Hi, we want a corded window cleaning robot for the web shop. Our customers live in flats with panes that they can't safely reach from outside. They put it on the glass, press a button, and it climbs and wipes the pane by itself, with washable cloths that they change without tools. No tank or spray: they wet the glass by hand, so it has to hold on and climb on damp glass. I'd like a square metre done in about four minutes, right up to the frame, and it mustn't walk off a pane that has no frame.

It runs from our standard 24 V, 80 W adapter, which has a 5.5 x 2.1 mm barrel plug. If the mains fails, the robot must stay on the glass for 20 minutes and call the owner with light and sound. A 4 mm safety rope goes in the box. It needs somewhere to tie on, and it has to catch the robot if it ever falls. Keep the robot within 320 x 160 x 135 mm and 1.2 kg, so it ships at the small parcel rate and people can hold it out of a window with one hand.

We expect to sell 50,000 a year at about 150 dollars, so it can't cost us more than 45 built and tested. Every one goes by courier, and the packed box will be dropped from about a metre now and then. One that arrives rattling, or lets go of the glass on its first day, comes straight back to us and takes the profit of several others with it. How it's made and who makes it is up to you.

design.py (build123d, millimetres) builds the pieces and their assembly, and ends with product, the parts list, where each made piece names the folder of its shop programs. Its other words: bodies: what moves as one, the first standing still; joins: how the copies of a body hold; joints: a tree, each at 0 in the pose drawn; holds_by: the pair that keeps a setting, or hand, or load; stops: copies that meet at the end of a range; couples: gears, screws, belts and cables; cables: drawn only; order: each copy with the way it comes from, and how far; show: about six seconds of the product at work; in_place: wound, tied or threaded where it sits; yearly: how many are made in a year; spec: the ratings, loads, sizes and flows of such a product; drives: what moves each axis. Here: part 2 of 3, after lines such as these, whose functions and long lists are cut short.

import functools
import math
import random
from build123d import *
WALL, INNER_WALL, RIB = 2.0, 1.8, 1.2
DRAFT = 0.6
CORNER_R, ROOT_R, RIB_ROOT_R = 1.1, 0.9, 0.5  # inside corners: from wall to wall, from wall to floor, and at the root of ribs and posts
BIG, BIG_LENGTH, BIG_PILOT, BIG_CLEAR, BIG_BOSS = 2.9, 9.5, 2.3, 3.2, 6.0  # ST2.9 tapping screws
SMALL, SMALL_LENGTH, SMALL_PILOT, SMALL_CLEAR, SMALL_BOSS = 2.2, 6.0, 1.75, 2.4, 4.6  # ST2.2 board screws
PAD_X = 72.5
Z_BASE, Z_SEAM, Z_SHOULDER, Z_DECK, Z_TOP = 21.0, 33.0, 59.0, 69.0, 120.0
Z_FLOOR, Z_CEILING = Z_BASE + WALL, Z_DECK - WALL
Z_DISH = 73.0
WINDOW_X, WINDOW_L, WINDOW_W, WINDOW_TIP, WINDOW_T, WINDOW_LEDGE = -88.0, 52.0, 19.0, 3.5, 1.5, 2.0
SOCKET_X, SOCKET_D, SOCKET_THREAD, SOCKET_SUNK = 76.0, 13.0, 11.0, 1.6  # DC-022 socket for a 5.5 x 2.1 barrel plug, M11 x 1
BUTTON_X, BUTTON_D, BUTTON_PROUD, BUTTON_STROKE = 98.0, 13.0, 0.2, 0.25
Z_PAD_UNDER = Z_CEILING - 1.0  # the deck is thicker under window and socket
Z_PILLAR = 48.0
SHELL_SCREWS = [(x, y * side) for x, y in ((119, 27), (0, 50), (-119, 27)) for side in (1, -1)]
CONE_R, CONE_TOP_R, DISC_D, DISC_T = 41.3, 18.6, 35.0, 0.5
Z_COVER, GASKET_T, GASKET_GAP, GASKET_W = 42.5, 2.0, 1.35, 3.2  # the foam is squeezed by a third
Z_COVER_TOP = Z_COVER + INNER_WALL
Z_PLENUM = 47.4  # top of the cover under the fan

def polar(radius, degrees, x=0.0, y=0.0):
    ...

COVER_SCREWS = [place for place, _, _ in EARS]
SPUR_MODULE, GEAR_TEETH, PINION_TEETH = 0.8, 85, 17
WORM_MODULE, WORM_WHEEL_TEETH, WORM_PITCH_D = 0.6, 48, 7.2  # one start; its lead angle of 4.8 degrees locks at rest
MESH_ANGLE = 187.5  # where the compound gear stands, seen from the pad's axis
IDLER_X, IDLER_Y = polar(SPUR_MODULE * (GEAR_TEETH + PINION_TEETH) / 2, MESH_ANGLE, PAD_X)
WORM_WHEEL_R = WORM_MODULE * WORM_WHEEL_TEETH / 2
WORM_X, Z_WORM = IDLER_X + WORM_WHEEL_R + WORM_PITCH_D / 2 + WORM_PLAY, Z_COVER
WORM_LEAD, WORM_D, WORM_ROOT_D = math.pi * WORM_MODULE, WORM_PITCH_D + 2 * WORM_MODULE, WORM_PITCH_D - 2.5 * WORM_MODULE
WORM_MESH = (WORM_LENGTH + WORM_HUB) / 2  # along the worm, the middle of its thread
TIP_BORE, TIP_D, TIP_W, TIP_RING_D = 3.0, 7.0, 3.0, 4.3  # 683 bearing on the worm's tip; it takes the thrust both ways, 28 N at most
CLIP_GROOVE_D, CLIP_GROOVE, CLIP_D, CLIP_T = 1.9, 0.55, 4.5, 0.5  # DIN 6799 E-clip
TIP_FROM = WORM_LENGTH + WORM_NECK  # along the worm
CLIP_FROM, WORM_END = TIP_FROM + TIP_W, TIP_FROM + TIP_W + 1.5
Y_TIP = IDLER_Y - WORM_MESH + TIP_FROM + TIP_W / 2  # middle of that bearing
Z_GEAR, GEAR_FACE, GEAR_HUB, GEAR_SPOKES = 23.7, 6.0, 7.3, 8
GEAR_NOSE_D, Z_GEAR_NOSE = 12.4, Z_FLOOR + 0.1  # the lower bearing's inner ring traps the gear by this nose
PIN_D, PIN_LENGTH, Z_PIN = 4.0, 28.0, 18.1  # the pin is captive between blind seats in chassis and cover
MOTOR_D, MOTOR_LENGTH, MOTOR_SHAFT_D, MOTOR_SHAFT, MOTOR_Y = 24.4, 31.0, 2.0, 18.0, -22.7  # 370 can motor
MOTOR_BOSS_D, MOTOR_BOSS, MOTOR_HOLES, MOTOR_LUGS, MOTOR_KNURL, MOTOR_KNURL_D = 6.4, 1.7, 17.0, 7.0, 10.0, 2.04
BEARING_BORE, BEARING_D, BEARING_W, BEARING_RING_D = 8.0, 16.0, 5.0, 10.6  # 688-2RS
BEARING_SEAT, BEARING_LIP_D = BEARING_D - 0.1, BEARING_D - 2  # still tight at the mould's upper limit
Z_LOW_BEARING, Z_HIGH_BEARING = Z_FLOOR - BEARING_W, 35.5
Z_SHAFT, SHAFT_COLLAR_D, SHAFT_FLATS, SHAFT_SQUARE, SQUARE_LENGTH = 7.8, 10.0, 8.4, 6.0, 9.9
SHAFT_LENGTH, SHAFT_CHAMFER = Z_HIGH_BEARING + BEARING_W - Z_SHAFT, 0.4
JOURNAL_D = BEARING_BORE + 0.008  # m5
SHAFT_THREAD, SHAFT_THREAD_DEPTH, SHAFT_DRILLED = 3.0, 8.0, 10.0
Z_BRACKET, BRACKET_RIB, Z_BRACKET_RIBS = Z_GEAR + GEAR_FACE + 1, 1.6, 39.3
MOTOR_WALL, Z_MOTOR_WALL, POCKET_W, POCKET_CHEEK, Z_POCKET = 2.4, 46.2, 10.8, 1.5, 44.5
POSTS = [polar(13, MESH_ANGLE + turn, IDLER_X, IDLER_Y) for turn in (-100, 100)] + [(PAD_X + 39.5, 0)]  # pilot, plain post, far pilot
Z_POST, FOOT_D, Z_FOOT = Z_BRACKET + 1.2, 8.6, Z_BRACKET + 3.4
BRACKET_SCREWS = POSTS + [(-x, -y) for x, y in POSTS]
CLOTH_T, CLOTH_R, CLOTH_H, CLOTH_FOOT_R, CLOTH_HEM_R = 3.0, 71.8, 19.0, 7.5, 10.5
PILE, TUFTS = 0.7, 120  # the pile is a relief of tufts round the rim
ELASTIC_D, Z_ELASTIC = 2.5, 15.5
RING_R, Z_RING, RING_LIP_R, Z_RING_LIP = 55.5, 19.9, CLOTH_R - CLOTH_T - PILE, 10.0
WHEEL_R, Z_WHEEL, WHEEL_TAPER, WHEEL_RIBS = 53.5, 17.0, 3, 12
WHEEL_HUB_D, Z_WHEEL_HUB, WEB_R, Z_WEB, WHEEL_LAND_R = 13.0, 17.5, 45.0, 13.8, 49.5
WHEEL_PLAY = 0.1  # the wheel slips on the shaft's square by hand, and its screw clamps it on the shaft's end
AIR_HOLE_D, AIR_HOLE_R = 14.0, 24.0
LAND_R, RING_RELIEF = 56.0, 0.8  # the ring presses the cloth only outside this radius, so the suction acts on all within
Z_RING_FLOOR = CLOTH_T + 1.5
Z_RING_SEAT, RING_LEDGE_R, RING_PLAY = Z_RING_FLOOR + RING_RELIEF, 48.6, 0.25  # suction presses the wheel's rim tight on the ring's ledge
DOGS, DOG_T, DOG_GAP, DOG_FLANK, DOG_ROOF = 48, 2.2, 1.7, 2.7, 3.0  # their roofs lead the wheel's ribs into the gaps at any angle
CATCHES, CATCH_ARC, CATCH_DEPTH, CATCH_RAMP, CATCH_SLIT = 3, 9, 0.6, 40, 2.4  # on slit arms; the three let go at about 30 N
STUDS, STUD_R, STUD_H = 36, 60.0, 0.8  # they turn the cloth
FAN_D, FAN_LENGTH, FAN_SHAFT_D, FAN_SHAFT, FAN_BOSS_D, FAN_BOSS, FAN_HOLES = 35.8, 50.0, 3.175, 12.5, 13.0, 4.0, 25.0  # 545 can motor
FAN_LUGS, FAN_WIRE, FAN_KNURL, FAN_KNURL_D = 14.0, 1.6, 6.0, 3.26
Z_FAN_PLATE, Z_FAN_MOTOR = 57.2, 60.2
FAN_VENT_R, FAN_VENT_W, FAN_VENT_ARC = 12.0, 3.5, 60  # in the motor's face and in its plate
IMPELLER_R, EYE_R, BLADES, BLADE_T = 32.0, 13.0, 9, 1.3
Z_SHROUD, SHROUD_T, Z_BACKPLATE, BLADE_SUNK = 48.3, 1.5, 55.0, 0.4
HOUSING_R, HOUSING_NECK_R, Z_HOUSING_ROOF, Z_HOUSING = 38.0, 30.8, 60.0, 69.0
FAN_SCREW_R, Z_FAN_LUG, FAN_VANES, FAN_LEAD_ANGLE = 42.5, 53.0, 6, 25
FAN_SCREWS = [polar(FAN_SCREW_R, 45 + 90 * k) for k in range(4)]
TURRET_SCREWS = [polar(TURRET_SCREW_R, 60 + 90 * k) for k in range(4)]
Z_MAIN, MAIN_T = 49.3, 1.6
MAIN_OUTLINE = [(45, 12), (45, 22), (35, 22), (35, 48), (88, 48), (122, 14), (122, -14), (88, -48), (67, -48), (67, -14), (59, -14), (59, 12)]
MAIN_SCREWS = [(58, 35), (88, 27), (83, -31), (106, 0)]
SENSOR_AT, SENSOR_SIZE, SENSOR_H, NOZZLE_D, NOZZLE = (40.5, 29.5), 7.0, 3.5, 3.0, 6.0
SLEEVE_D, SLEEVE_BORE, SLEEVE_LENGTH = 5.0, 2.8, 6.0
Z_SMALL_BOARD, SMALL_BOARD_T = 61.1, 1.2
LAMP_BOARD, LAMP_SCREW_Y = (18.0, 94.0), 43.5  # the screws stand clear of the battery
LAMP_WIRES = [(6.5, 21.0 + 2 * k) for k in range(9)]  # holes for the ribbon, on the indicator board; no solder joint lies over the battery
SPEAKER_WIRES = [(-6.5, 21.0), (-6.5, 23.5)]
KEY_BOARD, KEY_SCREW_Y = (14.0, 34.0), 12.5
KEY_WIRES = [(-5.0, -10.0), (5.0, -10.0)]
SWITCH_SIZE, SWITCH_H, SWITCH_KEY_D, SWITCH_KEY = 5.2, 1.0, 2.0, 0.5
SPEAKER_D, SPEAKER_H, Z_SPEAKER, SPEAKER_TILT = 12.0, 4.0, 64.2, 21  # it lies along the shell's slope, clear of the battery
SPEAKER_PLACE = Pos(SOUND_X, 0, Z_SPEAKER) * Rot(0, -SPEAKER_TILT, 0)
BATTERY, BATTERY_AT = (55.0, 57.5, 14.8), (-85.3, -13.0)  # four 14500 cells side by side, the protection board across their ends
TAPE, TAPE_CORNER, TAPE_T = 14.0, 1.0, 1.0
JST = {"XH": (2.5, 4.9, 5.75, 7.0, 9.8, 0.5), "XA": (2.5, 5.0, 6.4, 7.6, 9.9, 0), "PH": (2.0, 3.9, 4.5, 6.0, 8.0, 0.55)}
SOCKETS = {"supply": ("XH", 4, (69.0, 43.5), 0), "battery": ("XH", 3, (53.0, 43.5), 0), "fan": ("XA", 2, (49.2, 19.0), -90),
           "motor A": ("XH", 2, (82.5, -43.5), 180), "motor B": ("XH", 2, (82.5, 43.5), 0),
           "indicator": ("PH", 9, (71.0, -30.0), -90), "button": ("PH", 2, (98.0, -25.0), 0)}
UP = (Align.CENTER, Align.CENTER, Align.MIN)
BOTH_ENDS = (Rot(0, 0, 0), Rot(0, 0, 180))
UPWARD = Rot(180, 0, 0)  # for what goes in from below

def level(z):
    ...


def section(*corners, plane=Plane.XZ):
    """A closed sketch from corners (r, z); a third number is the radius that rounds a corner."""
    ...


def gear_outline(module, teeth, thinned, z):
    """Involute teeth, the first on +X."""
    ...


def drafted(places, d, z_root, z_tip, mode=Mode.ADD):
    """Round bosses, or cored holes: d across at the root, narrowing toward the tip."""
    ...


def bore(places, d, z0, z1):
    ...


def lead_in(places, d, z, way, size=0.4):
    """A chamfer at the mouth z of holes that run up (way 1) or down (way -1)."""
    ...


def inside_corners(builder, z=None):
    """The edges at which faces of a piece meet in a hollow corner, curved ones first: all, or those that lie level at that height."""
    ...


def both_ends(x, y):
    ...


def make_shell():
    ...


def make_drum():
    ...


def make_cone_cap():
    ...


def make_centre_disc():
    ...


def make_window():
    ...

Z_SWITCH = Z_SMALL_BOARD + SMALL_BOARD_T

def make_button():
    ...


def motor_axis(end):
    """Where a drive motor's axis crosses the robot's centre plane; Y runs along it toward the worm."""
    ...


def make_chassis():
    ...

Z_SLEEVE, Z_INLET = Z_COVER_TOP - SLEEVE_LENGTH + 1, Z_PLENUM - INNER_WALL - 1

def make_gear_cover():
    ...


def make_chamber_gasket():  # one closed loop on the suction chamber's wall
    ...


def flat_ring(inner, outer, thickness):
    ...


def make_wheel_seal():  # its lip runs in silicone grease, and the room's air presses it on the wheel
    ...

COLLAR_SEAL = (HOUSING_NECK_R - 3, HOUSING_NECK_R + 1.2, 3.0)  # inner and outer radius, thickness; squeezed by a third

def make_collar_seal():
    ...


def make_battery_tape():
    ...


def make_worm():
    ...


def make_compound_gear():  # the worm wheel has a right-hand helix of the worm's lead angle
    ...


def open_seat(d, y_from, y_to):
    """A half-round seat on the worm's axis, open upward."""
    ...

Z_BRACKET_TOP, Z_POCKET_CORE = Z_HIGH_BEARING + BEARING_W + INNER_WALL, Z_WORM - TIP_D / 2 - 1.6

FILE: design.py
@functools.cache
def make_drive_bracket():  # one moulding carries the motor, the worm's bearing and the spindle's upper bearing
    pad, (pilot_at, plain_at, far_at), hub_r, half = [(PAD_X, 0)], POSTS, BEARING_D / 2 + WALL, MOTOR_D / 2 - 0.2
    z_plate, z_lip, trough, pocket = Z_BRACKET + WALL, Z_HIGH_BEARING + BEARING_W, WORM_D / 2 + 0.6 + BRACKET_RIB / 2, TIP_W / 2 + POCKET_CHEEK
    y_rib = Y_TIP + pocket - BRACKET_RIB / 2 - 0.2
    with BuildPart() as bracket:
        with BuildSketch(level(Z_BRACKET)):
            Polygon(plain_at, (WORM_X - half, MOTOR_Y), (WORM_X + half, MOTOR_Y), (PAD_X, 1 - hub_r), (far_at[0], 0.3 - FOOT_D / 2),
                    (far_at[0], FOOT_D / 2 - 0.3), (PAD_X, hub_r - 1), (pilot_at[0], hub_r - 1), align=None)
            with Locations((IDLER_X, IDLER_Y)):
                Circle(SPUR_MODULE * (PINION_TEETH / 2 + 1) + 1.3, mode=Mode.SUBTRACT)
        extrude(amount=WALL)
        with BuildSketch(level(z_plate)):  # a trough for grease under the worm, and ribs from it to the pilots and the hub
            with Locations((WORM_X - trough, MOTOR_Y + 1), (WORM_X + trough, MOTOR_Y + 1)):
                Rectangle(BRACKET_RIB, y_rib - MOTOR_Y - 1, align=(Align.CENTER, Align.MIN))
            for x_from, x_to, y in ((pilot_at[0] + 3.4, PAD_X, y_rib), (WORM_X + trough, PAD_X, -y_rib), (PAD_X, far_at[0] - 2.7, 2.4), (PAD_X, far_at[0] - 2.7, -2.4)):
                with Locations((x_from, y)):
                    Rectangle(x_to - x_from, BRACKET_RIB, align=(Align.MIN, Align.CENTER))
            for amount in (ROOT_R, -ROOT_R):  # rounds the corners where the ribs meet
                offset(amount=amount)
        extrude(amount=Z_BRACKET_RIBS - z_plate, taper=DRAFT)
        # The motor's wall; its face is square to the worm
        with BuildSketch(level(Z_BRACKET)):
            with Locations((WORM_X, MOTOR_Y)):
                Rectangle(2 * half, 2 * (MOTOR_WALL + (Z_WORM - Z_BRACKET) * math.tan(math.radians(DRAFT))))
        extrude(amount=Z_MOTOR_WALL - Z_BRACKET, taper=DRAFT)
        split(bisect_by=Plane.XZ.offset(-MOTOR_Y), keep=Keep.BOTTOM)
        add(open_seat(MOTOR_BOSS_D + 0.05, MOTOR_Y, MOTOR_Y + MOTOR_WALL + 0.2), mode=Mode.SUBTRACT)  # pilot and screws of a 370 motor
        with Locations(*[Pos(WORM_X + x, MOTOR_Y, Z_WORM) * Rot(-90, 0, 0) for x, _ in both_ends(MOTOR_HOLES / 2, 0)]):
            Cylinder(1.6, MOTOR_WALL + 0.2, align=UP, mode=Mode.SUBTRACT)
        # Pocket for a 683 bearing; its cheeks bear on the outer ring
        with BuildSketch(level(z_plate)):
            with Locations((WORM_X, Y_TIP)):
                Rectangle(POCKET_W, 2 * pocket)
        extrude(amount=Z_POCKET - z_plate, taper=DRAFT)
        add(open_seat(TIP_D + 0.04, Y_TIP - TIP_W / 2 - 0.02, Y_TIP + TIP_W / 2 + 0.02), mode=Mode.SUBTRACT)
        add(open_seat(CLIP_D + 0.9, Y_TIP - pocket, Y_TIP + pocket), mode=Mode.SUBTRACT)
        for z, height, taper, size in ((Z_POCKET - 0.5, 0.5, -35, (TIP_D + 0.04, TIP_W + 0.04)), (Z_BRACKET, Z_POCKET_CORE - Z_BRACKET, DRAFT, (TIP_D, TIP_W - 0.4))):
            with BuildSketch(level(z)):  # lead-in above, core below
                with Locations((WORM_X, Y_TIP)):
                    Rectangle(*size)
            extrude(amount=height, taper=taper, mode=Mode.SUBTRACT)
        drafted([(IDLER_X, IDLER_Y)], 2 * (WORM_WHEEL_R + WORM_MODULE + 0.55), Z_POCKET, Z_BRACKET_RIBS + 0.3, Mode.SUBTRACT)  # room for the worm wheel
        # Hub for a 688 bearing, 0.06 tight
        drafted(pad, 2 * hub_r, Z_BRACKET, Z_BRACKET_TOP)
        drafted(pad, BEARING_D + 0.3, Z_BRACKET, Z_HIGH_BEARING, Mode.SUBTRACT)
        lead_in(pad, BEARING_D + 0.3, Z_BRACKET, 1)
        bore(pad, BEARING_D - 0.06, Z_HIGH_BEARING, z_lip)
        lead_in(pad, BEARING_D - 0.2, Z_HIGH_BEARING, 1, 0.2)
        bore(pad, BEARING_LIP_D, z_lip, Z_BRACKET_TOP)
        # Feet: one fits its post, the far one is a slot that points to it, the third is clear
        drafted(POSTS, FOOT_D, Z_BRACKET, Z_FOOT)
        fillet([edge for edge in inside_corners(bracket, z_plate) if edge.center().Y > MOTOR_Y + MOTOR_WALL], RIB_ROOT_R)
        bore([pilot_at], BIG_BOSS + 0.05, Z_BRACKET, Z_POST)
        bore([plain_at], BIG_BOSS + 0.5, Z_BRACKET, Z_POST)
        with BuildSketch(level(Z_BRACKET)):
            with Locations(far_at):
                SlotCenterToCenter(0.5, BIG_BOSS + 0.05, rotation=math.degrees(math.atan2(far_at[1] - pilot_at[1], far_at[0] - pilot_at[0])))
        extrude(amount=Z_POST - Z_BRACKET, mode=Mode.SUBTRACT)
        lead_in([pilot_at, far_at], BIG_BOSS + 0.05, Z_BRACKET, 1, 0.3)
        bore(POSTS, BIG_CLEAR + 0.2, Z_POST, Z_FOOT)
    return bracket.part


def make_output_gear():
    rim_r, hub_r = SPUR_MODULE * GEAR_TEETH / 2 - 3.3, SHAFT_COLLAR_D / 2 + 2.4
    with BuildPart() as gear:
        extrude(gear_outline(SPUR_MODULE, GEAR_TEETH, 0.07, Z_GEAR), GEAR_FACE)
        drafted([(0, 0)], 2 * rim_r, Z_GEAR + GEAR_FACE, Z_GEAR, Mode.SUBTRACT)
        with BuildSketch(level(Z_GEAR)):
            with PolarLocations((hub_r + rim_r) / 2, GEAR_SPOKES):
                Rectangle(rim_r - hub_r + 2, 2.6)
        extrude(amount=GEAR_FACE, taper=DRAFT)
        drafted([(0, 0)], 2 * hub_r, Z_GEAR, Z_GEAR + GEAR_HUB)
        drafted([(0, 0)], GEAR_NOSE_D, Z_GEAR, Z_GEAR_NOSE)
        with BuildSketch(level(Z_GEAR + GEAR_HUB)):  # 0.08 tight on the shaft's four flats
            Circle(SHAFT_COLLAR_D / 2 - 0.04)
            Rectangle(SHAFT_FLATS - 0.08, SHAFT_FLATS - 0.08, mode=Mode.INTERSECT)
        extrude(amount=Z_GEAR_NOSE - Z_GEAR - GEAR_HUB, mode=Mode.SUBTRACT)
        chamfer(gear.faces().sort_by(Axis.Z)[-1].inner_wires()[0].edges(), 0.3)
    return gear.part


COLLAR_FROM, COLLAR_TO, FLATS_TO = Z_FLOOR - Z_SHAFT, Z_HIGH_BEARING - Z_SHAFT, Z_GEAR + GEAR_HUB - Z_SHAFT  # along the shaft


def make_output_shaft():
    journal, collar, edge = JOURNAL_D / 2, SHAFT_COLLAR_D / 2, SHAFT_CHAMFER
    with BuildPart() as shaft:
        revolve(section((0, 0), (journal - edge, 0), (journal, edge), (journal, COLLAR_FROM), (collar - edge, COLLAR_FROM), (collar, COLLAR_FROM + edge),
                        (collar, COLLAR_TO), (journal, COLLAR_TO), (journal, SHAFT_LENGTH - edge), (journal - edge, SHAFT_LENGTH), (0, SHAFT_LENGTH)), Axis.Z)
        with BuildSketch():  # four flats for the gear
            with PolarLocations(SHAFT_FLATS / 2 + 1, 4):
                Rectangle(2, SHAFT_FLATS)
        extrude(amount=FLATS_TO, mode=Mode.SUBTRACT)
        with BuildSketch():  # square for the wheel
            Circle(collar)
            Rectangle(SHAFT_SQUARE, SHAFT_SQUARE, mode=Mode.SUBTRACT)
        extrude(amount=SQUARE_LENGTH, mode=Mode.SUBTRACT)
        core = (SHAFT_THREAD - 0.5) / 2
        revolve(section((0, 0), (SHAFT_THREAD / 2 + 0.2, 0), (SHAFT_THREAD / 2, 0.2), (SHAFT_THREAD / 2, SHAFT_THREAD_DEPTH), (core, SHAFT_THREAD_DEPTH),
                        (core, SHAFT_DRILLED), (0, SHAFT_DRILLED + core * math.tan(math.radians(20)))), Axis.Z, mode=Mode.SUBTRACT)
    return shaft.part


# ---- Wheels, rings and cloths

Z_WHEEL_SCREW = Z_SHAFT - INNER_WALL
WASHER_D, WASHER_T = 7.0, 0.5  # wave washer


def wheel_rim(z):
    """The radius of the wheel's tapered rim at that height."""
    return WHEEL_R - (Z_WHEEL - z) * math.tan(math.radians(WHEEL_TAPER))


def make_wheel():  # a dished web carries the torque from hub to rim
    z_under, z_roof, z_point, inside = Z_WEB - INNER_WALL, Z_WHEEL - INNER_WALL, Z_RING_SEAT + 0.2, WHEEL_R - 2.3
    hub_r, root, tip = WHEEL_HUB_D / 2, (RIB + 0.3) / 2, (RIB + 0.05) / 2
    rib = section((0, z_point), (tip, z_point + 0.8), (root, Z_WHEEL), (-root, Z_WHEEL), (-tip, z_point + 0.8), plane=Plane.YZ)
    with BuildPart() as wheel:
        for k in range(WHEEL_RIBS):  # pointed below, to find the gaps between the ring's dogs; every second one reaches the hub
            start = AIR_HOLE_R + AIR_HOLE_D / 2 + 2 if k % 2 else hub_r - 1
            extrude(Rot(0, 0, 360 * k / WHEEL_RIBS) * Pos(start, 0, 0) * rib, WHEEL_R - start, dir=polar(1, 360 * k / WHEEL_RIBS))
        revolve(section((0, z_point), (inside + 0.7, z_point), (inside + 0.7, z_roof + 1), (WHEEL_LAND_R, z_roof + 1), (WEB_R, z_under + 1), (0, z_under + 1)),
                Axis.Z, mode=Mode.INTERSECT)
        revolve(section((0, CLOTH_T), (hub_r - 0.1, CLOTH_T), (hub_r, z_under, 0.8), (WEB_R + 0.6, z_under, 2), (WHEEL_LAND_R + 0.6, z_roof), (inside, z_roof, 0.6),
                        (inside + 0.15, Z_RING_SEAT), (wheel_rim(Z_RING_SEAT) - 0.5, Z_RING_SEAT), (wheel_rim(Z_RING_SEAT + 1.5), Z_RING_SEAT + 1.5), (WHEEL_R, Z_WHEEL),
                        (WHEEL_LAND_R, Z_WHEEL), (WEB_R, Z_WEB, 1), (hub_r, Z_WEB, 0.8), (hub_r - 0.05, Z_WHEEL_HUB), (0, Z_WHEEL_HUB)), Axis.Z)
        bore([polar(AIR_HOLE_R, 720 * (k + 0.5) / WHEEL_RIBS) for k in range(WHEEL_RIBS // 2)], AIR_HOLE_D, z_under, Z_WEB)
        with BuildSketch(level(Z_SHAFT)):  # parallel socket for the shaft's square
            Rectangle(SHAFT_SQUARE + WHEEL_PLAY, SHAFT_SQUARE + WHEEL_PLAY)
            Circle((JOURNAL_D + WHEEL_PLAY) / 2, mode=Mode.INTERSECT)
        extrude(amount=Z_WHEEL_HUB - Z_SHAFT, mode=Mode.SUBTRACT)
        chamfer(wheel.faces().sort_by(Axis.Z)[-1].inner_wires()[0].edges(), 0.3)
        drafted([(0, 0)], WASHER_D + 1.2, CLOTH_T, Z_WHEEL_SCREW, Mode.SUBTRACT)
        bore([(0, 0)], 3.4, Z_WHEEL_SCREW, Z_SHAFT)
    return wheel.part


def make_cloth_ring():
    lip_r, z_lip, z_relief, slope = RING_LIP_R, Z_RING_LIP, CLOTH_T + RING_RELIEF, 1 / math.tan(math.radians(CATCH_RAMP))
    mouth, foot, back = wheel_rim(Z_RING) + RING_PLAY, wheel_rim(Z_RING_SEAT) + RING_PLAY, RING_PLAY + 0.5
    half, z_eaves = math.pi * RING_LEDGE_R / DOGS - DOG_GAP / 2, Z_RING_SEAT + DOG_FLANK
    with BuildPart() as catch:  # its lower ramp lies on the wheel's edge
        revolve(section((WHEEL_R + back, Z_WHEEL - back * slope), (WHEEL_R - CATCH_DEPTH, Z_WHEEL + CATCH_DEPTH * slope),
                        (mouth, Z_RING), (WHEEL_R + back, Z_RING)), Axis.Z, CATCH_ARC)
    with BuildPart() as dog:  # the wheel's ribs drive the ring by these
        extrude(section((-half, Z_RING_SEAT), (half, Z_RING_SEAT), (half - 0.03, z_eaves), (0, z_eaves + DOG_ROOF), (0.03 - half, z_eaves), plane=Plane.YZ.offset(RING_LEDGE_R)),
                DOG_T, dir=(1, 0, 0))
        revolve(section((RING_LEDGE_R + 0.1, Z_RING_SEAT), (RING_LEDGE_R + DOG_T, Z_RING_SEAT), (RING_LEDGE_R + DOG_T - 0.1, z_eaves + DOG_ROOF),
                        (RING_LEDGE_R + 0.2, z_eaves + DOG_ROOF)), Axis.Z, mode=Mode.INTERSECT)
    with BuildPart() as ring:
        revolve(section((RING_LEDGE_R, z_relief), (LAND_R - 1.5, z_relief), (LAND_R, CLOTH_T), (lip_r - 0.1, CLOTH_T, 4.6), (lip_r, z_lip), (lip_r - 1.4, z_lip),
                        (lip_r - 1.6, Z_RING_FLOOR, 3.1), (RING_R + 0.1, Z_RING_FLOOR, 1), (RING_R - 0.1, Z_RING), (mouth, Z_RING), (foot, Z_RING_SEAT, 0.4),
                        (RING_LEDGE_R, Z_RING_SEAT)), Axis.Z)
        with PolarLocations(0, CATCHES, 180 / WHEEL_RIBS - CATCH_ARC / 2):
            add(catch.part)
        with BuildSketch(level(Z_RING_SEAT + 1)):  # a slit on each side of each catch
            for side in (-1, 1):
                with PolarLocations(WHEEL_R + 1, CATCHES, 180 / WHEEL_RIBS + side * (CATCH_ARC / 2 + 1.1)):
                    Rectangle(5, CATCH_SLIT)
        extrude(amount=Z_RING - Z_RING_SEAT - 1, taper=-DRAFT, mode=Mode.SUBTRACT)
        with PolarLocations(0, DOGS, 180 / DOGS):
            add(dog.part)
        with BuildSketch(level(CLOTH_T + 1)):  # gussets under the hem
            with PolarLocations((RING_R + lip_r) / 2 - 2, WHEEL_RIBS):
                Rectangle(lip_r - RING_R - 2.6, RIB)
        extrude(amount=z_lip + 3 - CLOTH_T, taper=DRAFT)
        with Locations((0, 0, CLOTH_T - STUD_H / 2)):
            with PolarLocations(STUD_R, STUDS, 180 / STUDS):
                Cone(0.5, 1, STUD_H)
    return ring.part


def cloth_rows(depth):
    """Closed rows of tufts from the wiping face round the rim to the hem, that deep under the pile."""
    tufts, rows = random.Random(1), []
    foot = (CLOTH_R - CLOTH_FOOT_R, CLOTH_FOOT_R, CLOTH_FOOT_R)
    hem = (CLOTH_R - CLOTH_HEM_R, CLOTH_H - CLOTH_HEM_R, CLOTH_HEM_R)
    back = (RING_R + 4.5, *hem[1:])
    for (r, z, radius), angle, share in ((foot, 0, 0), (foot, 30, 0.6), (foot, 60, 1), (foot, 88, 1), (hem, 104, 1), (hem, 123, 1), (hem, 142, 1), (hem, 161, 1), (hem, 180, 0.8), (back, 180, 0.6)):
        points = []
        for k in range(TUFTS):
            out, down = polar(radius - depth + share * PILE * tufts.uniform(-1, 1), angle - 90)
            points.append((*polar(r + out, 360 * (k + tufts.uniform(-0.15, 0.15)) / TUFTS), z + down))
        rows.append(Wire.make_polygon(points))
    return rows


def plain_row(r, z):
    return Wire.make_polygon([(*polar(r, 360 * k / TUFTS), z) for k in range(TUFTS)])


CUFF_R = RING_R - 0.2  # the elastic draws the hem tight on the ring


def cloth_lining(z_end):
    """Rows of the cloth's inside, up to z_end in its cuff."""
    cuff = [plain_row(CUFF_R + CLOTH_T + out, CLOTH_H + down) for out, down in (polar(CLOTH_T, angle) for angle in (-90, -135))]
    return cloth_rows(CLOTH_T) + cuff + [plain_row(CUFF_R, CLOTH_H), plain_row(CUFF_R, z_end)]


def make_cloth():
    pile = cloth_rows(0) + [plain_row(CUFF_R + CLOTH_T + 0.3, CLOTH_H), plain_row(CUFF_R + CLOTH_T, CLOTH_H + PILE)]
    with BuildPart() as cloth:
        add(Solid.make_loft(pile + cloth_lining(CLOTH_H + PILE)[::-1], ruled=True), clean=False)
    return cloth.part


def make_cloth_elastic():  # sewn inside the hem; it is 280 round, and stretched by a quarter here
    with BuildPart() as elastic:
        with Locations((0, 0, Z_ELASTIC)):
            Torus(RING_R + ELASTIC_D / 2 - 0.1, ELASTIC_D / 2)
    return elastic.part


# ---- Fan

def face_vents():
    """The two slots that let cooling air through the fan motor's face and through its plate."""
    with BuildSketch() as vents:
        with PolarLocations(0, 2, 90):
            SlotArc(Edge.make_circle(FAN_VENT_R, start_angle=-FAN_VENT_ARC / 2, end_angle=FAN_VENT_ARC / 2), FAN_VENT_W)
    return vents.sketch


def make_fan_housing():
    inner, neck, z_neck = HOUSING_R - INNER_WALL, HOUSING_NECK_R - 1.6, Z_HOUSING_ROOF + 4
    with BuildPart() as housing:
        with BuildSketch(level(Z_HOUSING_ROOF + 4.5)):  # vanes take the swirl out of the air and carry the motor plate
            with PolarLocations((FAN_D / 2 + HOUSING_R) / 2, FAN_VANES):
                Rectangle(HOUSING_R - FAN_D / 2 - 1.2, RIB + 0.5)
        extrude(amount=Z_FAN_PLATE - Z_HOUSING_ROOF - 4.5, taper=DRAFT)
        revolve(section((0, Z_FAN_PLATE), (HOUSING_R - 1, Z_FAN_PLATE), (HOUSING_R - 1.2, Z_HOUSING_ROOF - 0.5), (neck + 0.5, z_neck - 0.6),
                        (neck - 0.15, z_neck - 1), (neck - 0.6, Z_FAN_MOTOR), (0, Z_FAN_MOTOR)), Axis.Z, mode=Mode.INTERSECT)
        revolve(section((inner, Z_PLENUM), (HOUSING_R - 0.1, Z_PLENUM), (HOUSING_R, Z_FAN_LUG), (HOUSING_R - 0.2, Z_HOUSING_ROOF + 0.6, 3), (HOUSING_NECK_R + 0.1, z_neck + 0.3, 1),
                        (HOUSING_NECK_R, Z_HOUSING), (neck, Z_HOUSING), (neck - 0.15, z_neck - 1), (inner - 0.2, Z_HOUSING_ROOF - 0.5, 1.2)), Axis.Z)
        with Locations((0, 0, Z_FAN_PLATE)):
            Cylinder(FAN_D / 2 + 2, Z_FAN_MOTOR - Z_FAN_PLATE, align=UP)
        bore([(0, 0)], FAN_BOSS_D + 0.1, Z_FAN_PLATE, Z_FAN_MOTOR)  # pilot and screws of a 545 motor
        lead_in([(0, 0)], FAN_BOSS_D + 0.1, Z_FAN_MOTOR, -1)
        extrude(Pos(0, 0, Z_FAN_PLATE) * face_vents(), Z_FAN_MOTOR - Z_FAN_PLATE, taper=DRAFT, mode=Mode.SUBTRACT)
        with Locations(Plane((0, 0, Z_FAN_PLATE), z_dir=(0, 0, -1))):
            with GridLocations(FAN_HOLES, 0, 2, 1):
                CounterSinkHole(1.7, 3.36, Z_FAN_MOTOR - Z_FAN_PLATE, 90)
        with BuildSketch(level(Z_FAN_LUG)):
            with PolarLocations(FAN_SCREW_R - 3, len(FAN_SCREWS), 45):
                SlotCenterToCenter(6, BIG_BOSS + 1.6)
            Circle(HOUSING_R - 1, mode=Mode.SUBTRACT)
        extrude(amount=WALL)
        bore(FAN_SCREWS, BIG_CLEAR, Z_FAN_LUG, Z_FAN_LUG + WALL)
        with BuildSketch(level(Z_HOUSING - FAN_WIRE)):  # notch for the motor's leads; the collar seal closes over them and grips them
            with PolarLocations(HOUSING_NECK_R - 1, 1, FAN_LEAD_ANGLE):
                Rectangle(5, 2 * FAN_WIRE + 0.8)
        extrude(amount=FAN_WIRE, taper=-3, mode=Mode.SUBTRACT)
    return housing.part


def blades(thickness, z):
    """Backward-curved blades for a fan that turns counter-clockwise."""
    with BuildSketch(level(z)) as sketch:
        with PolarLocations(0, BLADES):
            SlotArc(Edge.make_three_point_arc(polar(EYE_R + 2.5, 0), polar(23.5, -30), polar(IMPELLER_R - 1.2, -52)), thickness)
    return sketch.sketch


def make_impeller():
    z_hub, z_dish, top = Z_FAN_MOTOR - FAN_SHAFT + 0.4, Z_FAN_MOTOR - FAN_BOSS - 0.8, Z_BACKPLATE + BLADE_T
    with BuildPart() as impeller:
        revolve(section((0, z_hub), (3.2, z_hub, 1), (3.9, z_dish - BLADE_T, 1.5), (7.8, z_dish - BLADE_T), (11.3, Z_BACKPLATE), (IMPELLER_R, Z_BACKPLATE),
                        (IMPELLER_R, top), (10.8, top), (7.3, z_dish), (0, z_dish)), Axis.Z)
        extrude(blades(BLADE_T, Z_BACKPLATE), Z_SHROUD + SHROUD_T - BLADE_SUNK - Z_BACKPLATE, taper=DRAFT)
        fillet(inside_corners(impeller, Z_BACKPLATE), RIB_ROOT_R)
        bore([(0, 0)], FAN_SHAFT_D, z_hub, z_dish)  # pressed on the shaft's knurl
        lead_in([(0, 0)], FAN_SHAFT_D, z_dish, -1)
    return impeller.part


def make_impeller_shroud():
    top, z_eye = Z_SHROUD + SHROUD_T, Z_PLENUM - INNER_WALL
    with BuildPart() as shroud:
        revolve(section((EYE_R, z_eye), (EYE_R + SHROUD_T - 0.05, z_eye), (EYE_R + SHROUD_T, Z_SHROUD, 0.4), (IMPELLER_R, Z_SHROUD), (IMPELLER_R, top), (EYE_R + 0.1, top, 1.4)), Axis.Z)
        extrude(blades(BLADE_T, top - BLADE_SUNK), BLADE_SUNK, mode=Mode.SUBTRACT)  # weld grooves
    return shroud.part


# ---- Circuit boards

def board(outline, thickness, holes):
    with BuildPart() as blank:
        extrude(outline, thickness, dir=(0, 0, 1))
        bore(holes, SMALL_CLEAR, 0, thickness)
    return blank.part


BOARD_CORNER = 2.0


def rectangle_corners(width, length):
    return [(-width / 2, -length / 2), (width / 2, -length / 2), (width / 2, length / 2), (-width / 2, length / 2)]


def board_outline(corners):
    return section(*[(x, y, BOARD_CORNER) for x, y in corners], plane=Plane.XY)

def make_main_board():
    return board(board_outline(MAIN_OUTLINE), MAIN_T, MAIN_SCREWS)


def make_indicator_board():
    return board(board_outline(rectangle_corners(*LAMP_BOARD)), SMALL_BOARD_T, both_ends(0, LAMP_SCREW_Y))


def make_button_board():
    return board(board_outline(rectangle_corners(*KEY_BOARD)), SMALL_BOARD_T, both_ends(0, KEY_SCREW_Y))


# ---- Bought parts

def motor_can(d, length, shaft_d, boss_d, boss, holes, lugs):
    """Can, magnets and end cap of a brushed motor; its face lies on z = 0 and its shaft points down."""
    r, shaft = d / 2, shaft_d / 2 + 0.02
    with BuildPart() as can:
        revolve(section((shaft, -boss), (boss_d / 2, -boss, 0.5), (boss_d / 2, 0), (r, 0, 0.6), (r, length, 0.4), (0.14 * d, length), (0.14 * d, length + 0.07 * d, 0.5),
                        (shaft, length + 0.07 * d), (shaft, length - 1.5), (r - 1, length - 1.5), (r - 1, 0.72 * length), (0.66 * r, 0.72 * length),
                        (0.66 * r, 0.2 * length), (r - 1, 0.2 * length), (r - 1, 3), (shaft, 3)), Axis.Z)
        bore(both_ends(holes / 2, 0), 3, 0, 3)
        with BuildSketch(level(length)):  # vents
            with PolarLocations(0, 4, 45):
                SlotArc(Edge.make_circle(0.48 * r, start_angle=-24, end_angle=24), 0.06 * d)
        extrude(amount=-1.5, mode=Mode.SUBTRACT)
        with Locations(*[(x, y, length) for x, y in both_ends(lugs, 0)]):
            Box(2.8, 0.5, 3.5, align=UP)
    return can.part


def motor_armature(d, length, shaft_d, shaft):
    r, core = shaft_d / 2, 0.31 * d
    with BuildPart() as armature:
        revolve(section((0, -shaft), (r - 0.2, -shaft), (r, 0.3 - shaft), (r, 3.05), (r + 1, 3.05), (r + 1, 0.16 * length), (core, 0.22 * length), (core, 0.7 * length),
                        (0.12 * d, 0.76 * length), (0.12 * d, length - 1.55), (r, length - 1.55), (r, length + 0.08 * d), (0, length + 0.08 * d)), Axis.Z)
    return armature.part


def make_drive_motor():
    return motor_can(MOTOR_D, MOTOR_LENGTH, MOTOR_SHAFT_D, MOTOR_BOSS_D, MOTOR_BOSS, MOTOR_HOLES, MOTOR_LUGS)


def make_drive_armature():
    with BuildPart() as armature:
        add(motor_armature(MOTOR_D, MOTOR_LENGTH, MOTOR_SHAFT_D, MOTOR_SHAFT))
        with Locations((0, 0, 1 - MOTOR_SHAFT)):  # the knurl stands over the shaft and grips the worm
            Cylinder(MOTOR_KNURL_D / 2, MOTOR_KNURL, align=UP)
    return armature.part


def make_fan_motor():
    with BuildPart() as motor:
        add(motor_can(FAN_D, FAN_LENGTH, FAN_SHAFT_D, FAN_BOSS_D, FAN_BOSS, FAN_HOLES, FAN_LUGS))
        extrude(face_vents(), 3, mode=Mode.SUBTRACT)
    return motor.part


def make_fan_armature():
    with BuildPart() as armature:
        add(motor_armature(FAN_D, FAN_LENGTH, FAN_SHAFT_D, FAN_SHAFT))
        with Locations((0, 0, 1 - FAN_SHAFT)):  # the knurl stands over the shaft and grips the impeller
            Cylinder(FAN_KNURL_D / 2, FAN_KNURL, align=UP)
    return armature.part


def make_bearing_inner():
    return flat_ring(BEARING_BORE / 2, BEARING_RING_D / 2, BEARING_W)


def outer_ring(d, width, ring_d, thickness):
    """A ball bearing's outer ring with its seals."""
    r, seal, race = d / 2, ring_d / 2 + 0.04, d / 2 - thickness
    with BuildPart() as ring:
        revolve(section((seal, 0.3), (race, 0.3), (race, 0), (r, 0, 0.2), (r, width, 0.2), (race, width), (race, width - 0.3), (seal, width - 0.3)), Axis.Z)
    return ring.part


def make_bearing_outer():
    return outer_ring(BEARING_D, BEARING_W, BEARING_RING_D, 1.2)


def make_worm_bearing_inner():
    return flat_ring(TIP_BORE / 2, TIP_RING_D / 2, TIP_W)


def make_worm_bearing_outer():
    return outer_ring(TIP_D, TIP_W, TIP_RING_D, 0.7)


def make_worm_clip():
    with BuildPart() as clip:
        with BuildSketch():
            Circle(CLIP_D / 2)
            Circle(CLIP_GROOVE_D / 2, mode=Mode.SUBTRACT)
            Rectangle(CLIP_D, CLIP_GROOVE_D - 0.2, align=(Align.MIN, Align.CENTER), mode=Mode.SUBTRACT)
        extrude(amount=CLIP_T)
    return clip.part


def make_gear_pin():
    with BuildPart() as pin:
        Cylinder(PIN_D / 2, PIN_LENGTH, align=UP)
        chamfer(pin.edges().filter_by(GeomType.CIRCLE), 0.4)
    return pin.part


def pan_screw(d, length, head_d, head, point):
    """A pan head with a cross recess."""
    with BuildPart() as screw:
        revolve(section((0, -length), (d / 10 if point > 1 else d / 2 - point, -length), (d / 2, point - length), (d / 2, 0), (head_d / 2, 0), (head_d / 2, head, 0.5 * head), (0, head)), Axis.Z)
        with BuildSketch(level(head)):
            with PolarLocations(0, 2, 0, 180):
                Rectangle(0.55 * head_d, 0.12 * head_d)
        extrude(amount=-0.55 * head, mode=Mode.SUBTRACT)
    return screw.part


def make_case_screw():
    return pan_screw(BIG, BIG_LENGTH, 5.5, 2.4, 2.3)


def make_board_screw():
    return pan_screw(SMALL, SMALL_LENGTH, 4.2, 1.8, 1.75)


def make_wheel_screw():
    return pan_screw(3, 8, 5.6, 2.4, 0.35)


def make_wheel_washer():
    return flat_ring(1.6, WASHER_D / 2, WASHER_T)


def make_motor_screw():
    with BuildPart() as screw:
        revolve(section((0, -6), (1.2, -6), (1.5, -5.7), (1.5, -1.86), (3.36, 0), (0, 0)), Axis.Z)
        with BuildSketch():
            RegularPolygon(1, 6, major_radius=False)
        extrude(amount=-1.3, mode=Mode.SUBTRACT)
    return screw.part


def make_drive_screw():
    with BuildPart() as screw:
        revolve(section((0, -5), (1.15, -5), (1.5, -4.65), (1.5, 0), (2.85, 0), (2.85, 0.25), (2.6, 0.65), (1.15, 1.65), (0, 1.65)), Axis.Z)
        with BuildSketch(level(1.65)):
            RegularPolygon(1, 6, major_radius=False)
        extrude(amount=-1.05, mode=Mode.SUBTRACT)
    return screw.part


SOCKET_LENGTH, SOCKET_LUGS = 10.5, 3.0


def make_power_socket():
    """Its flange bears on z = 0."""
    with BuildPart() as socket:
        revolve(section((0, -SOCKET_LENGTH), (SOCKET_THREAD / 2 - 0.6, -SOCKET_LENGTH), (SOCKET_THREAD / 2 - 0.6, -7), (SOCKET_THREAD / 2, -7), (SOCKET_THREAD / 2, 0), (SOCKET_D / 2, 0),
                        (SOCKET_D / 2, 2, 0.4), (3.3, 2), (2.9, 1.6), (2.9, -8), (1, -8), (1, 0.5, 0.8), (0, 0.5)), Axis.Z)
        with Locations(*[(x, y, -SOCKET_LENGTH - 3) for x, y in both_ends(SOCKET_LUGS, 0)]):
            Box(2.6, 0.5, 3, align=UP)
    return socket.part


def make_socket_nut():
    with BuildPart() as nut:
        with BuildSketch():
            RegularPolygon(7, 6, major_radius=False, rotation=30)
            Circle(SOCKET_THREAD / 2, mode=Mode.SUBTRACT)
        extrude(amount=2)
    return nut.part


def make_switch():
    with BuildPart() as switch:
        Box(SWITCH_SIZE, SWITCH_SIZE, SWITCH_H, align=UP)
        bore([(0, 0)], SWITCH_KEY_D + 0.1, 0.2, SWITCH_H)
    return switch.part


def make_switch_key():
    with BuildPart() as key:
        with Locations((0, 0, 0.2 + BUTTON_STROKE)):
            Cylinder(SWITCH_KEY_D / 2, SWITCH_H + SWITCH_KEY - 0.2 - BUTTON_STROKE, align=UP)
    return key.part


def make_speaker():
    with BuildPart() as speaker:
        revolve(section((0, -SPEAKER_H), (SPEAKER_D / 2, -SPEAKER_H, 0.5), (SPEAKER_D / 2, 0), (SPEAKER_D / 2 - 1.2, 0), (2, -0.8), (0, -0.5)), Axis.Z)
    return speaker.part


def make_battery():
    length, width, height = BATTERY
    with BuildPart() as pack:
        with BuildSketch(Plane.YZ):
            with Locations((0, height / 2)):
                SlotOverall(width, height)
        extrude(amount=length / 2, both=True)
        fillet(pack.faces().filter_by(Axis.X).edges(), 1.5)
    return pack.part


def make_pressure_sensor():
    """It hangs under the board, nozzle down."""
    with BuildPart() as sensor:
        with Locations((0, 0, -SENSOR_H)):
            Box(SENSOR_SIZE, SENSOR_SIZE, SENSOR_H, align=UP)
        drafted([(0, 0)], NOZZLE_D + 0.1, -SENSOR_H, -SENSOR_H - NOZZLE)
        bore([(0, 0)], 1, -SENSOR_H - NOZZLE, -SENSOR_H)
    return sensor.part


def make_pressure_tube():
    return flat_ring(SLEEVE_BORE / 2, SLEEVE_D / 2, SLEEVE_LENGTH)


def make_header(series, ways):
    """A shrouded JST socket; the slot in its wall keys the plug."""
    pitch, ends, depth, height, _, offset = JST[series]
    length = (ways - 1) * pitch + ends
    with BuildPart() as header:
        with Locations((0, -offset, 0)):
            Box(length, depth, height, align=UP)
        with Locations((0, -offset, 1.8)):
            Box(length - 1.4, depth - 1.4, height, align=UP, mode=Mode.SUBTRACT)
        with Locations((0, depth / 2 - offset, 3)):
            Box(length - 4, 2, height, align=UP, mode=Mode.SUBTRACT)
    return header.part


def make_plug(series, ways):
    pitch, ends, depth, height, mated, offset = JST[series]
    length = (ways - 1) * pitch + ends
    with BuildPart() as plug:
        with Locations((0, -offset, 1.8)):
            Box(length - 1.36, depth - 1.36, mated - 1.8, align=UP)  # 0.04 tight in its socket
        with Locations((0, depth / 2 - offset - 0.7, 3.2)):
            Box(length - 4.2, 1.2, mated - 3.2, align=UP)
        with Locations((0, -offset, mated - 0.8)):
            Box(length, depth - 1.4, 0.8, align=UP)
    return plug.part


def socket_place(name):
    _, _, (x, y), turn = SOCKETS[name]
    return Pos(x, y, Z_MAIN + MAIN_T) * Rot(0, 0, turn)


# ---- Assembly

PADS = [end * Pos(PAD_X, 0, 0) * Rot(0, 0, MESH_ANGLE) for end in BOTH_ENDS]
IDLERS = [end * Pos(IDLER_X, IDLER_Y, 0) * Rot(0, 0, MESH_ANGLE) for end in BOTH_ENDS]
MOTORS = [motor_axis(end) * Pos(0, MOTOR_Y, 0) * Rot(90, 0, 0) for end in BOTH_ENDS]
WORMS = [motor_axis(end) * Pos(0, IDLER_Y - WORM_MESH, 0) * Rot(-90, 0, 0) * Rot(0, 0, 180) for end in BOTH_ENDS]
FAN_MOTOR_PLACE = Pos(0, 0, Z_FAN_MOTOR)
Z_BATTERY = Z_COVER_TOP + TAPE_T
TAPES = [(BATTERY_AT[0] + x, BATTERY_AT[1] + y) for x, y in rectangle_corners(2 * TAPE, 1.8 * TAPE)]
SMALL_SCREWS = [(WINDOW_X, LAMP_SCREW_Y), (WINDOW_X, -LAMP_SCREW_Y), (BUTTON_X, KEY_SCREW_Y), (BUTTON_X, -KEY_SCREW_Y)]

if __name__ == "__main__":
    bracket, seal, tape, elastic = make_drive_bracket(), make_wheel_seal(), make_battery_tape(), make_cloth_elastic()
    worm, compound_gear, output_gear, shaft = make_worm(), make_compound_gear(), make_output_gear(), make_output_shaft()
    wheel, ring, cloth = make_wheel(), make_cloth_ring(), make_cloth()
    motor, armature, pin, drive_screw, washer = make_drive_motor(), make_drive_armature(), make_gear_pin(), make_drive_screw(), make_wheel_washer()
    bearing_inner, bearing_outer = make_bearing_inner(), make_bearing_outer()
    tip_inner, tip_outer, clip = make_worm_bearing_inner(), make_worm_bearing_outer(), make_worm_clip()
    case_screw, board_screw, wheel_screw, motor_screw = make_case_screw(), make_board_screw(), make_wheel_screw(), make_motor_screw()
    motor_header, motor_plug = make_header("XH", 2), make_plug("XH", 2)
    assembly = Compound(children=[
        Location() * make_chassis(),  # Chassis-1
        Location() * make_shell(),  # Shell-1
        Location() * make_drum(),  # Turret drum-1
        Location() * make_cone_cap(),  # Cone cap-1
        Pos(0, 0, Z_TOP - DISC_T) * make_centre_disc(),  # Centre disc-1
        Pos(WINDOW_X, 0, Z_DECK - WINDOW_T) * make_window(),  # Window-1
        Pos(BUTTON_X, 0, 0) * make_button(),  # Button-1
        Location() * make_gear_cover(),  # Gear cover-1
        Pos(0, 0, Z_COVER - GASKET_T) * make_chamber_gasket(),  # Chamber gasket-1
        *[end * bracket for end in BOTH_ENDS],  # Drive bracket
        *[place * motor for place in MOTORS],  # Drive motor
        *[place * armature for place in MOTORS],  # Drive armature
        *[place * Pos(x, y, -MOTOR_WALL) * UPWARD * drive_screw for place in MOTORS for x, y in both_ends(MOTOR_HOLES / 2, 0)],  # Drive screw
        *[place * worm for place in WORMS],  # Worm
        *[place * Pos(0, 0, TIP_FROM) * tip_inner for place in WORMS],  # Worm bearing inner ring
        *[place * Pos(0, 0, TIP_FROM) * tip_outer for place in WORMS],  # Worm bearing outer ring
        *[place * Pos(0, 0, CLIP_FROM) * clip for place in WORMS],  # Worm clip
        *[place * compound_gear for place in IDLERS],  # Compound gear
        *[place * Pos(0, 0, Z_PIN) * pin for place in IDLERS],  # Gear pin
        *[place * output_gear for place in PADS],  # Output gear
        *[place * Pos(0, 0, Z_SHAFT) * shaft for place in PADS],  # Output shaft
        *[place * Pos(0, 0, z) * bearing_inner for z in (Z_LOW_BEARING, Z_HIGH_BEARING) for place in PADS],  # Bearing inner ring
        *[place * Pos(0, 0, z) * bearing_outer for z in (Z_LOW_BEARING, Z_HIGH_BEARING) for place in PADS],  # Bearing outer ring
        *[place * seal for place in PADS],  # Wheel seal
        *[place * wheel for place in PADS],  # Wheel
        *[place * Pos(0, 0, Z_WHEEL_SCREW - WASHER_T) * washer for place in PADS],  # Wheel washer
        *[place * Pos(0, 0, Z_WHEEL_SCREW - WASHER_T) * UPWARD * wheel_screw for place in PADS],  # Wheel screw
        *[place * ring for place in PADS],  # Cloth ring
        *[place * cloth for place in PADS],  # Cloth
        *[place * elastic for place in PADS],  # Cloth elastic
        Location() * make_fan_housing(),  # Fan housing-1
        FAN_MOTOR_PLACE * make_fan_motor(),  # Fan motor-1
        FAN_MOTOR_PLACE * make_fan_armature(),  # Fan armature-1
        *[Pos(x, y, Z_FAN_PLATE) * UPWARD * motor_screw for x, y in both_ends(FAN_HOLES / 2, 0)],  # Motor screw
        Location() * make_impeller(),  # Impeller-1
        Location() * make_impeller_shroud(),  # Impeller shroud-1
        Pos(0, 0, Z_DISH - WALL - COLLAR_SEAL[2]) * make_collar_seal(),  # Collar seal-1
        Pos(0, 0, Z_MAIN) * make_main_board(),  # Main board-1
        Pos(*SENSOR_AT, Z_MAIN) * make_pressure_sensor(),  # Pressure sensor-1
        Pos(*SENSOR_AT, Z_SLEEVE) * make_pressure_tube(),  # Pressure tube-1
        Pos(WINDOW_X, 0, Z_SMALL_BOARD) * make_indicator_board(),  # Indicator board-1
        Pos(BUTTON_X, 0, Z_SMALL_BOARD) * make_button_board(),  # Button board-1
        Pos(BUTTON_X, 0, Z_SWITCH) * make_switch(),  # Switch-1
        Pos(BUTTON_X, 0, Z_SWITCH) * make_switch_key(),  # Switch key-1
        SPEAKER_PLACE * make_speaker(),  # Speaker-1
        Pos(SOCKET_X, 0, Z_DECK - SOCKET_SUNK) * make_power_socket(),  # Power socket-1
        Pos(SOCKET_X, 0, Z_PAD_UNDER - 2) * make_socket_nut(),  # Socket nut-1
        Pos(*BATTERY_AT, Z_BATTERY) * make_battery(),  # Battery-1
        *[Pos(x, y, Z_COVER_TOP) * tape for x, y in TAPES],  # Battery tape
        socket_place("supply") * make_header("XH", 4),  # Supply header-1
        socket_place("supply") * make_plug("XH", 4),  # Supply plug-1
        socket_place("battery") * make_header("XH", 3),  # Battery header-1
        socket_place("battery") * make_plug("XH", 3),  # Battery plug-1
        *[socket_place(name) * motor_header for name in ("motor A", "motor B")],  # Motor header
        *[socket_place(name) * motor_plug for name in ("motor A", "motor B")],  # Motor plug
        socket_place("fan") * make_header("XA", 2),  # Fan header-1
        socket_place("fan") * make_plug("XA", 2),  # Fan plug-1
        socket_place("indicator") * make_header("PH", 9),  # Indicator header-1
        socket_place("indicator") * make_plug("PH", 9),  # Indicator plug-1
        socket_place("button") * make_header("PH", 2),  # Button header-1
        socket_place("button") * make_plug("PH", 2),  # Button plug-1
        *[Pos(x, y, Z_FOOT) * case_screw for x, y in BRACKET_SCREWS],  # Bracket screw
        *[Pos(x, y, Z_COVER_TOP) * case_screw for x, y in COVER_SCREWS],  # Cover screw
        *[Pos(x, y, Z_FAN_LUG + WALL) * case_screw for x, y in FAN_SCREWS],  # Fan screw
        *[Pos(x, y, Z_DISH - WALL) * UPWARD * case_screw for x, y in TURRET_SCREWS],  # Turret screw
        *[Pos(x, y, Z_PILLAR - WALL) * UPWARD * case_screw for x, y in SHELL_SCREWS],  # Shell screw
        *[Pos(x, y, Z_MAIN + MAIN_T) * board_screw for x, y in MAIN_SCREWS],  # Board screw
        *[Pos(x, y, Z_SMALL_BOARD) * UPWARD * board_screw for x, y in SMALL_SCREWS],  # Board screw
    ])


# ---- Wiring

Z_LEADS, Z_RIBBON = 65.3, 65.4  # the leads run under the deck; those to the shell have loops that let it lift 85 before they are unplugged


def wire(d, colour, *corners):
    """A wire along straight runs; each corner is rounded to a little over three diameters."""
    points = [Vector(corner) for corner in corners]
    ways = [(b - a).normalized() for a, b in zip(points, points[1:])]
    through = [(points[0], ways[0])]
    for corner, before, after in zip(points[1:], ways, ways[1:]):
        reach = 3.05 * d * math.tan(math.radians(before.get_angle(after)) / 2) + 0.02
        through += [(corner - before * reach, before), (corner + after * reach, after)]
    through.append((points[-1], ways[-1]))
    return {"d": d, "finish": colour + " plastic", "through": [["body", [round(v, 2) for v in at], [round(v, 3) for v in way]] for at, way in through]}


def into_plug(name, way, z_run):
    """The last two corners of a wire: over one way of a plug, and down into it."""
    series, ways, _, _ = SOCKETS[name]
    pitch, _, _, _, mated, offset = JST[series]
    x, y, z = (socket_place(name) * Pos((way - (ways - 1) / 2) * pitch, -offset, mated)).position
    return (x, y, z_run), (x, y, z - 0.5)


def harness():
    wires, z_lug, y_lug = [], Z_DECK - SOCKET_SUNK - SOCKET_LENGTH - 1.5, MOTOR_LENGTH - MOTOR_Y + 3
    for k, colour in enumerate(("red", "red", "black", "black")):  # each pole of the socket takes two ways
        x = SOCKET_X + (k // 2 * 2 - 1) * SOCKET_LUGS + (k % 2 - 0.5) * 1.5
        over, plug = into_plug("supply", k, Z_LEADS)
        near, turn, far = 13.5 - 1.5 * k, 108 + 1.5 * k, 24 + 1.5 * k
        wires.append(wire(1.4, colour, (x, 0, z_lug), (x, near, z_lug + 1.5), (turn, near, z_lug + 1.5), (turn, far, z_lug + 2.5), (over[0], far, Z_LEADS), over, plug))
    for k, colour in enumerate(("red", "white", "black")):  # the white wire is the pack's thermistor
        x, y, z = BATTERY_AT[0] + BATTERY[0] / 2, 8 - 2.5 * k, Z_BATTERY + BATTERY[2] / 2
        over, plug = into_plug("battery", k, Z_LEADS)
        wires.append(wire(1.4, colour, (x - 0.5, y, z), (x + 8 + k, y, z), (x + 14 + 1.5 * k, y + 9, Z_LEADS), (-21, 38.2 - 1.7 * k, Z_LEADS), (over[0] - 6, 38.2 - 1.7 * k, Z_LEADS), over, plug))
    for k, colour in enumerate(("red", "black")):
        x, z_top = WORM_X + (1 - 2 * k) * MOTOR_LUGS, Z_FAN_MOTOR + FAN_LENGTH + 2.2
        over, plug = into_plug("motor A", k, Z_LEADS)
        wires.append(wire(1.3, colour, (x, -y_lug, Z_WORM), (x, -y_lug, 52 + 6 * k), (70, -51.5 + 1.6 * k, Z_LEADS - 0.5), (over[0] - 3.5, -51 + 1.6 * k, Z_LEADS - 0.5), over, plug))
        over, plug = into_plug("motor B", k, Z_LEADS)
        wires.append(wire(1.3, colour, (-x, y_lug, Z_WORM), (-x, y_lug, 57), (-32, 43 + 1.6 * k, 62), (20, 43 + 1.6 * k, 62), (45, 48.5 + 1.6 * k, 63), (over[0] - 5, 48.5 + 1.6 * k, Z_LEADS), over, plug))
        over, plug = into_plug("fan", k, Z_LEADS + 0.5)
        down, out = polar(FAN_D / 2 + 3.5, FAN_LEAD_ANGLE + 2.6 - 5.2 * k), polar(HOUSING_R - 2, FAN_LEAD_ANGLE + 1.5 - 3 * k)
        z_notch = Z_HOUSING - FAN_WIRE / 2
        start = [(FAN_LUGS, 0, z_top)] if k else [(-FAN_LUGS, 0, z_top), (-9, down[1], z_top)]
        wires.append(wire(FAN_WIRE, colour, *start, (*down, z_top), (*down, z_notch), (*out, z_notch), over, plug))
        x, y = KEY_WIRES[k]
        x, side = BUTTON_X + x, 1.2 * k
        over, plug = into_plug("button", k, Z_RIBBON - 2.2 - side)
        loop = [(x, -19.5 - side, Z_RIBBON), (77.5 + side, -19.5 - side, Z_RIBBON), (77.5 + side, side - 41, over[2]), (109 - 2 * side, side - 35, over[2] - 2), (109 - 2 * side, over[1], over[2])]
        wires.append(wire(1.0, "white", (x, y, Z_SWITCH), (x, y, Z_RIBBON), *loop, over, plug))
        x, y = SPEAKER_WIRES[k]
        x_lead, y_lead, z_lead = (SPEAKER_PLACE * Pos(-1 - 2 * k, 4.6, 0.4 - SPEAKER_H)).position
        wires.append(wire(0.9, colour, (x_lead, y_lead, z_lead), (x_lead, y - 4, z_lead), (WINDOW_X - 15, y, Z_RIBBON), (WINDOW_X + x, y, Z_RIBBON), (WINDOW_X + x, y, Z_SWITCH)))
    for k, (x, y) in enumerate(LAMP_WIRES[::-1]):
        over, plug = into_plug("indicator", k, Z_RIBBON)
        across, lane, beside, z_loop = -62.5 - 1.5 * k, -17 - 2 * k, -35 - 1.1 * k, Z_COVER_TOP + 4
        loop = [(across, y, Z_RIBBON), (across, lane, Z_RIBBON), (-52, lane, Z_RIBBON), (-52, lane, z_loop), (-41, lane, z_loop), (-41, lane, Z_RIBBON), (-35, lane, Z_RIBBON)]
        wires.append(wire(1.0, "white", (WINDOW_X + x, y, Z_SWITCH), (WINDOW_X + x, y, Z_RIBBON), *loop,
                          (-15 - 0.5 * k, beside, Z_RIBBON), (25, beside, Z_RIBBON), (60, over[1], Z_RIBBON), over, plug))
    return wires


def copies(name, last, first=1):
    return [f"{name}-{k}" for k in range(first, last + 1)]


def made(folder, material, finish, **more):
    return {"folder": folder, "material": material, "finish": finish, **more}


def bought(name, finish, grams, **more):
    return {"bought": name, "finish": finish, "grams": grams, **more}


def put(names, way, travel):
    return {"put": [names] if isinstance(names, str) else names, "from": way, "travel": travel}


def face_threads(spacing):
    return [{"male": False, "d": 3, "pitch": 0.5, "from": [x, y, 0], "to": [x, y, 3]} for x, y in both_ends(spacing / 2, 0)]


ABOVE, BELOW = [0, 0, 1], [0, 0, -1]
SIDES = (("A", 1, 1), ("B", 2, -1))  # each pad: its letter, the number of its copies, its side of the turret
SWING, SPIN = 20, 240  # degrees of a step, and of the wiping pad's turn meanwhile
WHITE, BLACK = "#f0f0f0 plastic", "#141414 plastic"
DRIVE_MOTOR = "brushed DC motor RK-370, 24 V 10 W, 7000 rpm at 10 mN m, knurled shaft"
FAN_MOTOR = "brushed DC motor RS-545, 18 V 50 W, 19000 rpm at 18 mN m, knurled shaft"
SWITCH = "tactile switch SKQGAKE010 5.2 x 5.2 x 1.5, 12 V 50 mA, 3.4 N"
PLUGS = [("Supply", 1), ("Battery", 1), ("Motor", 1), ("Motor", 2), ("Fan", 1), ("Indicator", 1), ("Button", 1)]
# The pieces that are fast to the chassis, by their number of copies
ON_BODY = {1: ["Chassis", "Shell", "Turret drum", "Cone cap", "Centre disc", "Window", "Gear cover", "Chamber gasket", "Fan housing", "Fan motor", "Collar seal", "Main board",
               "Indicator board", "Button board", "Pressure sensor", "Pressure tube", "Switch", "Speaker", "Power socket", "Socket nut", "Battery",
               *[f"{use} {half}" for use in ("Supply", "Battery", "Fan", "Indicator", "Button") for half in ("header", "plug")]],
           2: ["Drive bracket", "Drive motor", "Worm bearing outer ring", "Gear pin", "Wheel seal", "Motor screw", "Motor header", "Motor plug"],
           4: ["Bearing outer ring", "Battery tape", "Drive screw", "Fan screw", "Turret screw"], 6: ["Bracket screw", "Shell screw"], 8: ["Board screw"], 10: ["Cover screw"]}

product = {
    "name": "Twin-pad window cleaning robot",
    "yearly": 50000,
    "pieces": {
        "Chassis": made("chassis", "ABS", BLACK),
        "Shell": made("shell", "ABS", WHITE),
        "Turret drum": made("turret_drum", "ABS", WHITE),
        "Cone cap": made("cone_cap", "ABS", "#77787b chrome"),
        "Centre disc": made("centre_disc", "aluminium 5052-H32", "#101010 paint"),
        "Window": made("window", "PC", "#1a1a1c plastic"),
        "Button": made("button", "ABS", "#858585 plastic"),
        "Gear cover": made("gear_cover", "ABS", BLACK),
        "Chamber gasket": made("chamber_gasket", "foam", "grey foam"),
        "Drive bracket": made("drive_bracket", "PA6-GF30", "#4a4a4a plastic"),
        "Worm": made("worm", "brass C360", "brass"),
        "Compound gear": made("compound_gear", "acetal (POM)", "white plastic"),
        "Output gear": made("output_gear", "PA6-GF30", "#e8e2cc plastic"),
        "Output shaft": made("output_shaft", "stainless steel 303", "stainless steel",
                             threads=[{"male": False, "d": SHAFT_THREAD, "pitch": 0.5, "from": [0, 0, 0], "to": [0, 0, SHAFT_THREAD_DEPTH]}]),
        "Wheel seal": made("wheel_seal", "rubber EPDM", "black rubber"),
        "Wheel": made("wheel", "ABS", BLACK),
        "Cloth ring": made("cloth_ring", "PP", BLACK),
        "Cloth": made("cloth", "fabric", "#747474 fabric"),  # the gathers of its hem are left undrawn
        "Fan housing": made("fan_housing", "PA6-GF30", BLACK),
        "Impeller": made("impeller", "PA6-GF30", "#4a4a4a plastic"),
        "Impeller shroud": made("impeller_shroud", "PA6-GF30", "#4a4a4a plastic"),
        "Collar seal": made("collar_seal", "foam", "grey foam"),
        "Battery tape": made("battery_tape", "foam", "grey foam"),
        "Main board": made("main_board", "FR4", "green plastic"),
        "Indicator board": made("indicator_board", "FR4", "green plastic"),
        "Button board": made("button_board", "FR4", "green plastic"),
        "Drive motor": bought(DRIVE_MOTOR, "zinc steel", 34, threads=face_threads(MOTOR_HOLES)),
        "Drive armature": bought(DRIVE_MOTOR, "steel", 17),
        "Fan motor": bought(FAN_MOTOR, "zinc steel", 104, threads=face_threads(FAN_HOLES)),
        "Fan armature": bought(FAN_MOTOR, "steel", 52),
        "Gear pin": {"bought": f"ISO2338 {PIN_D:g}x{PIN_LENGTH:g}", "finish": "stainless steel"},
        "Bearing inner ring": {"bought": "BEARING 688", "finish": "stainless steel"},  # sealed, as the air is damp
        "Bearing outer ring": {"bought": "BEARING 688", "finish": "stainless steel"},
        "Worm bearing inner ring": {"bought": "BEARING 683", "finish": "steel"},
        "Worm bearing outer ring": {"bought": "BEARING 683", "finish": "steel"},
        "Worm clip": {"bought": f"DIN6799 {CLIP_GROOVE_D:g}"},
        "Cloth elastic": bought(f"elastic cord {ELASTIC_D:g}, cut to length", "grey rubber", 1.2, material="rubber"),
        "Battery": bought("lithium-ion battery pack 14.8 V 600 mAh, 4S 14500, with protection board and thermistor", "#1560d8 plastic", 78),
        "Power socket": bought("DC-022 panel socket 5.5 x 2.1, 30 V 5 A", BLACK, 3,
                               threads=[{"male": True, "d": SOCKET_THREAD, "pitch": 1, "from": [0, 0, 0], "to": [0, 0, -7]}]),
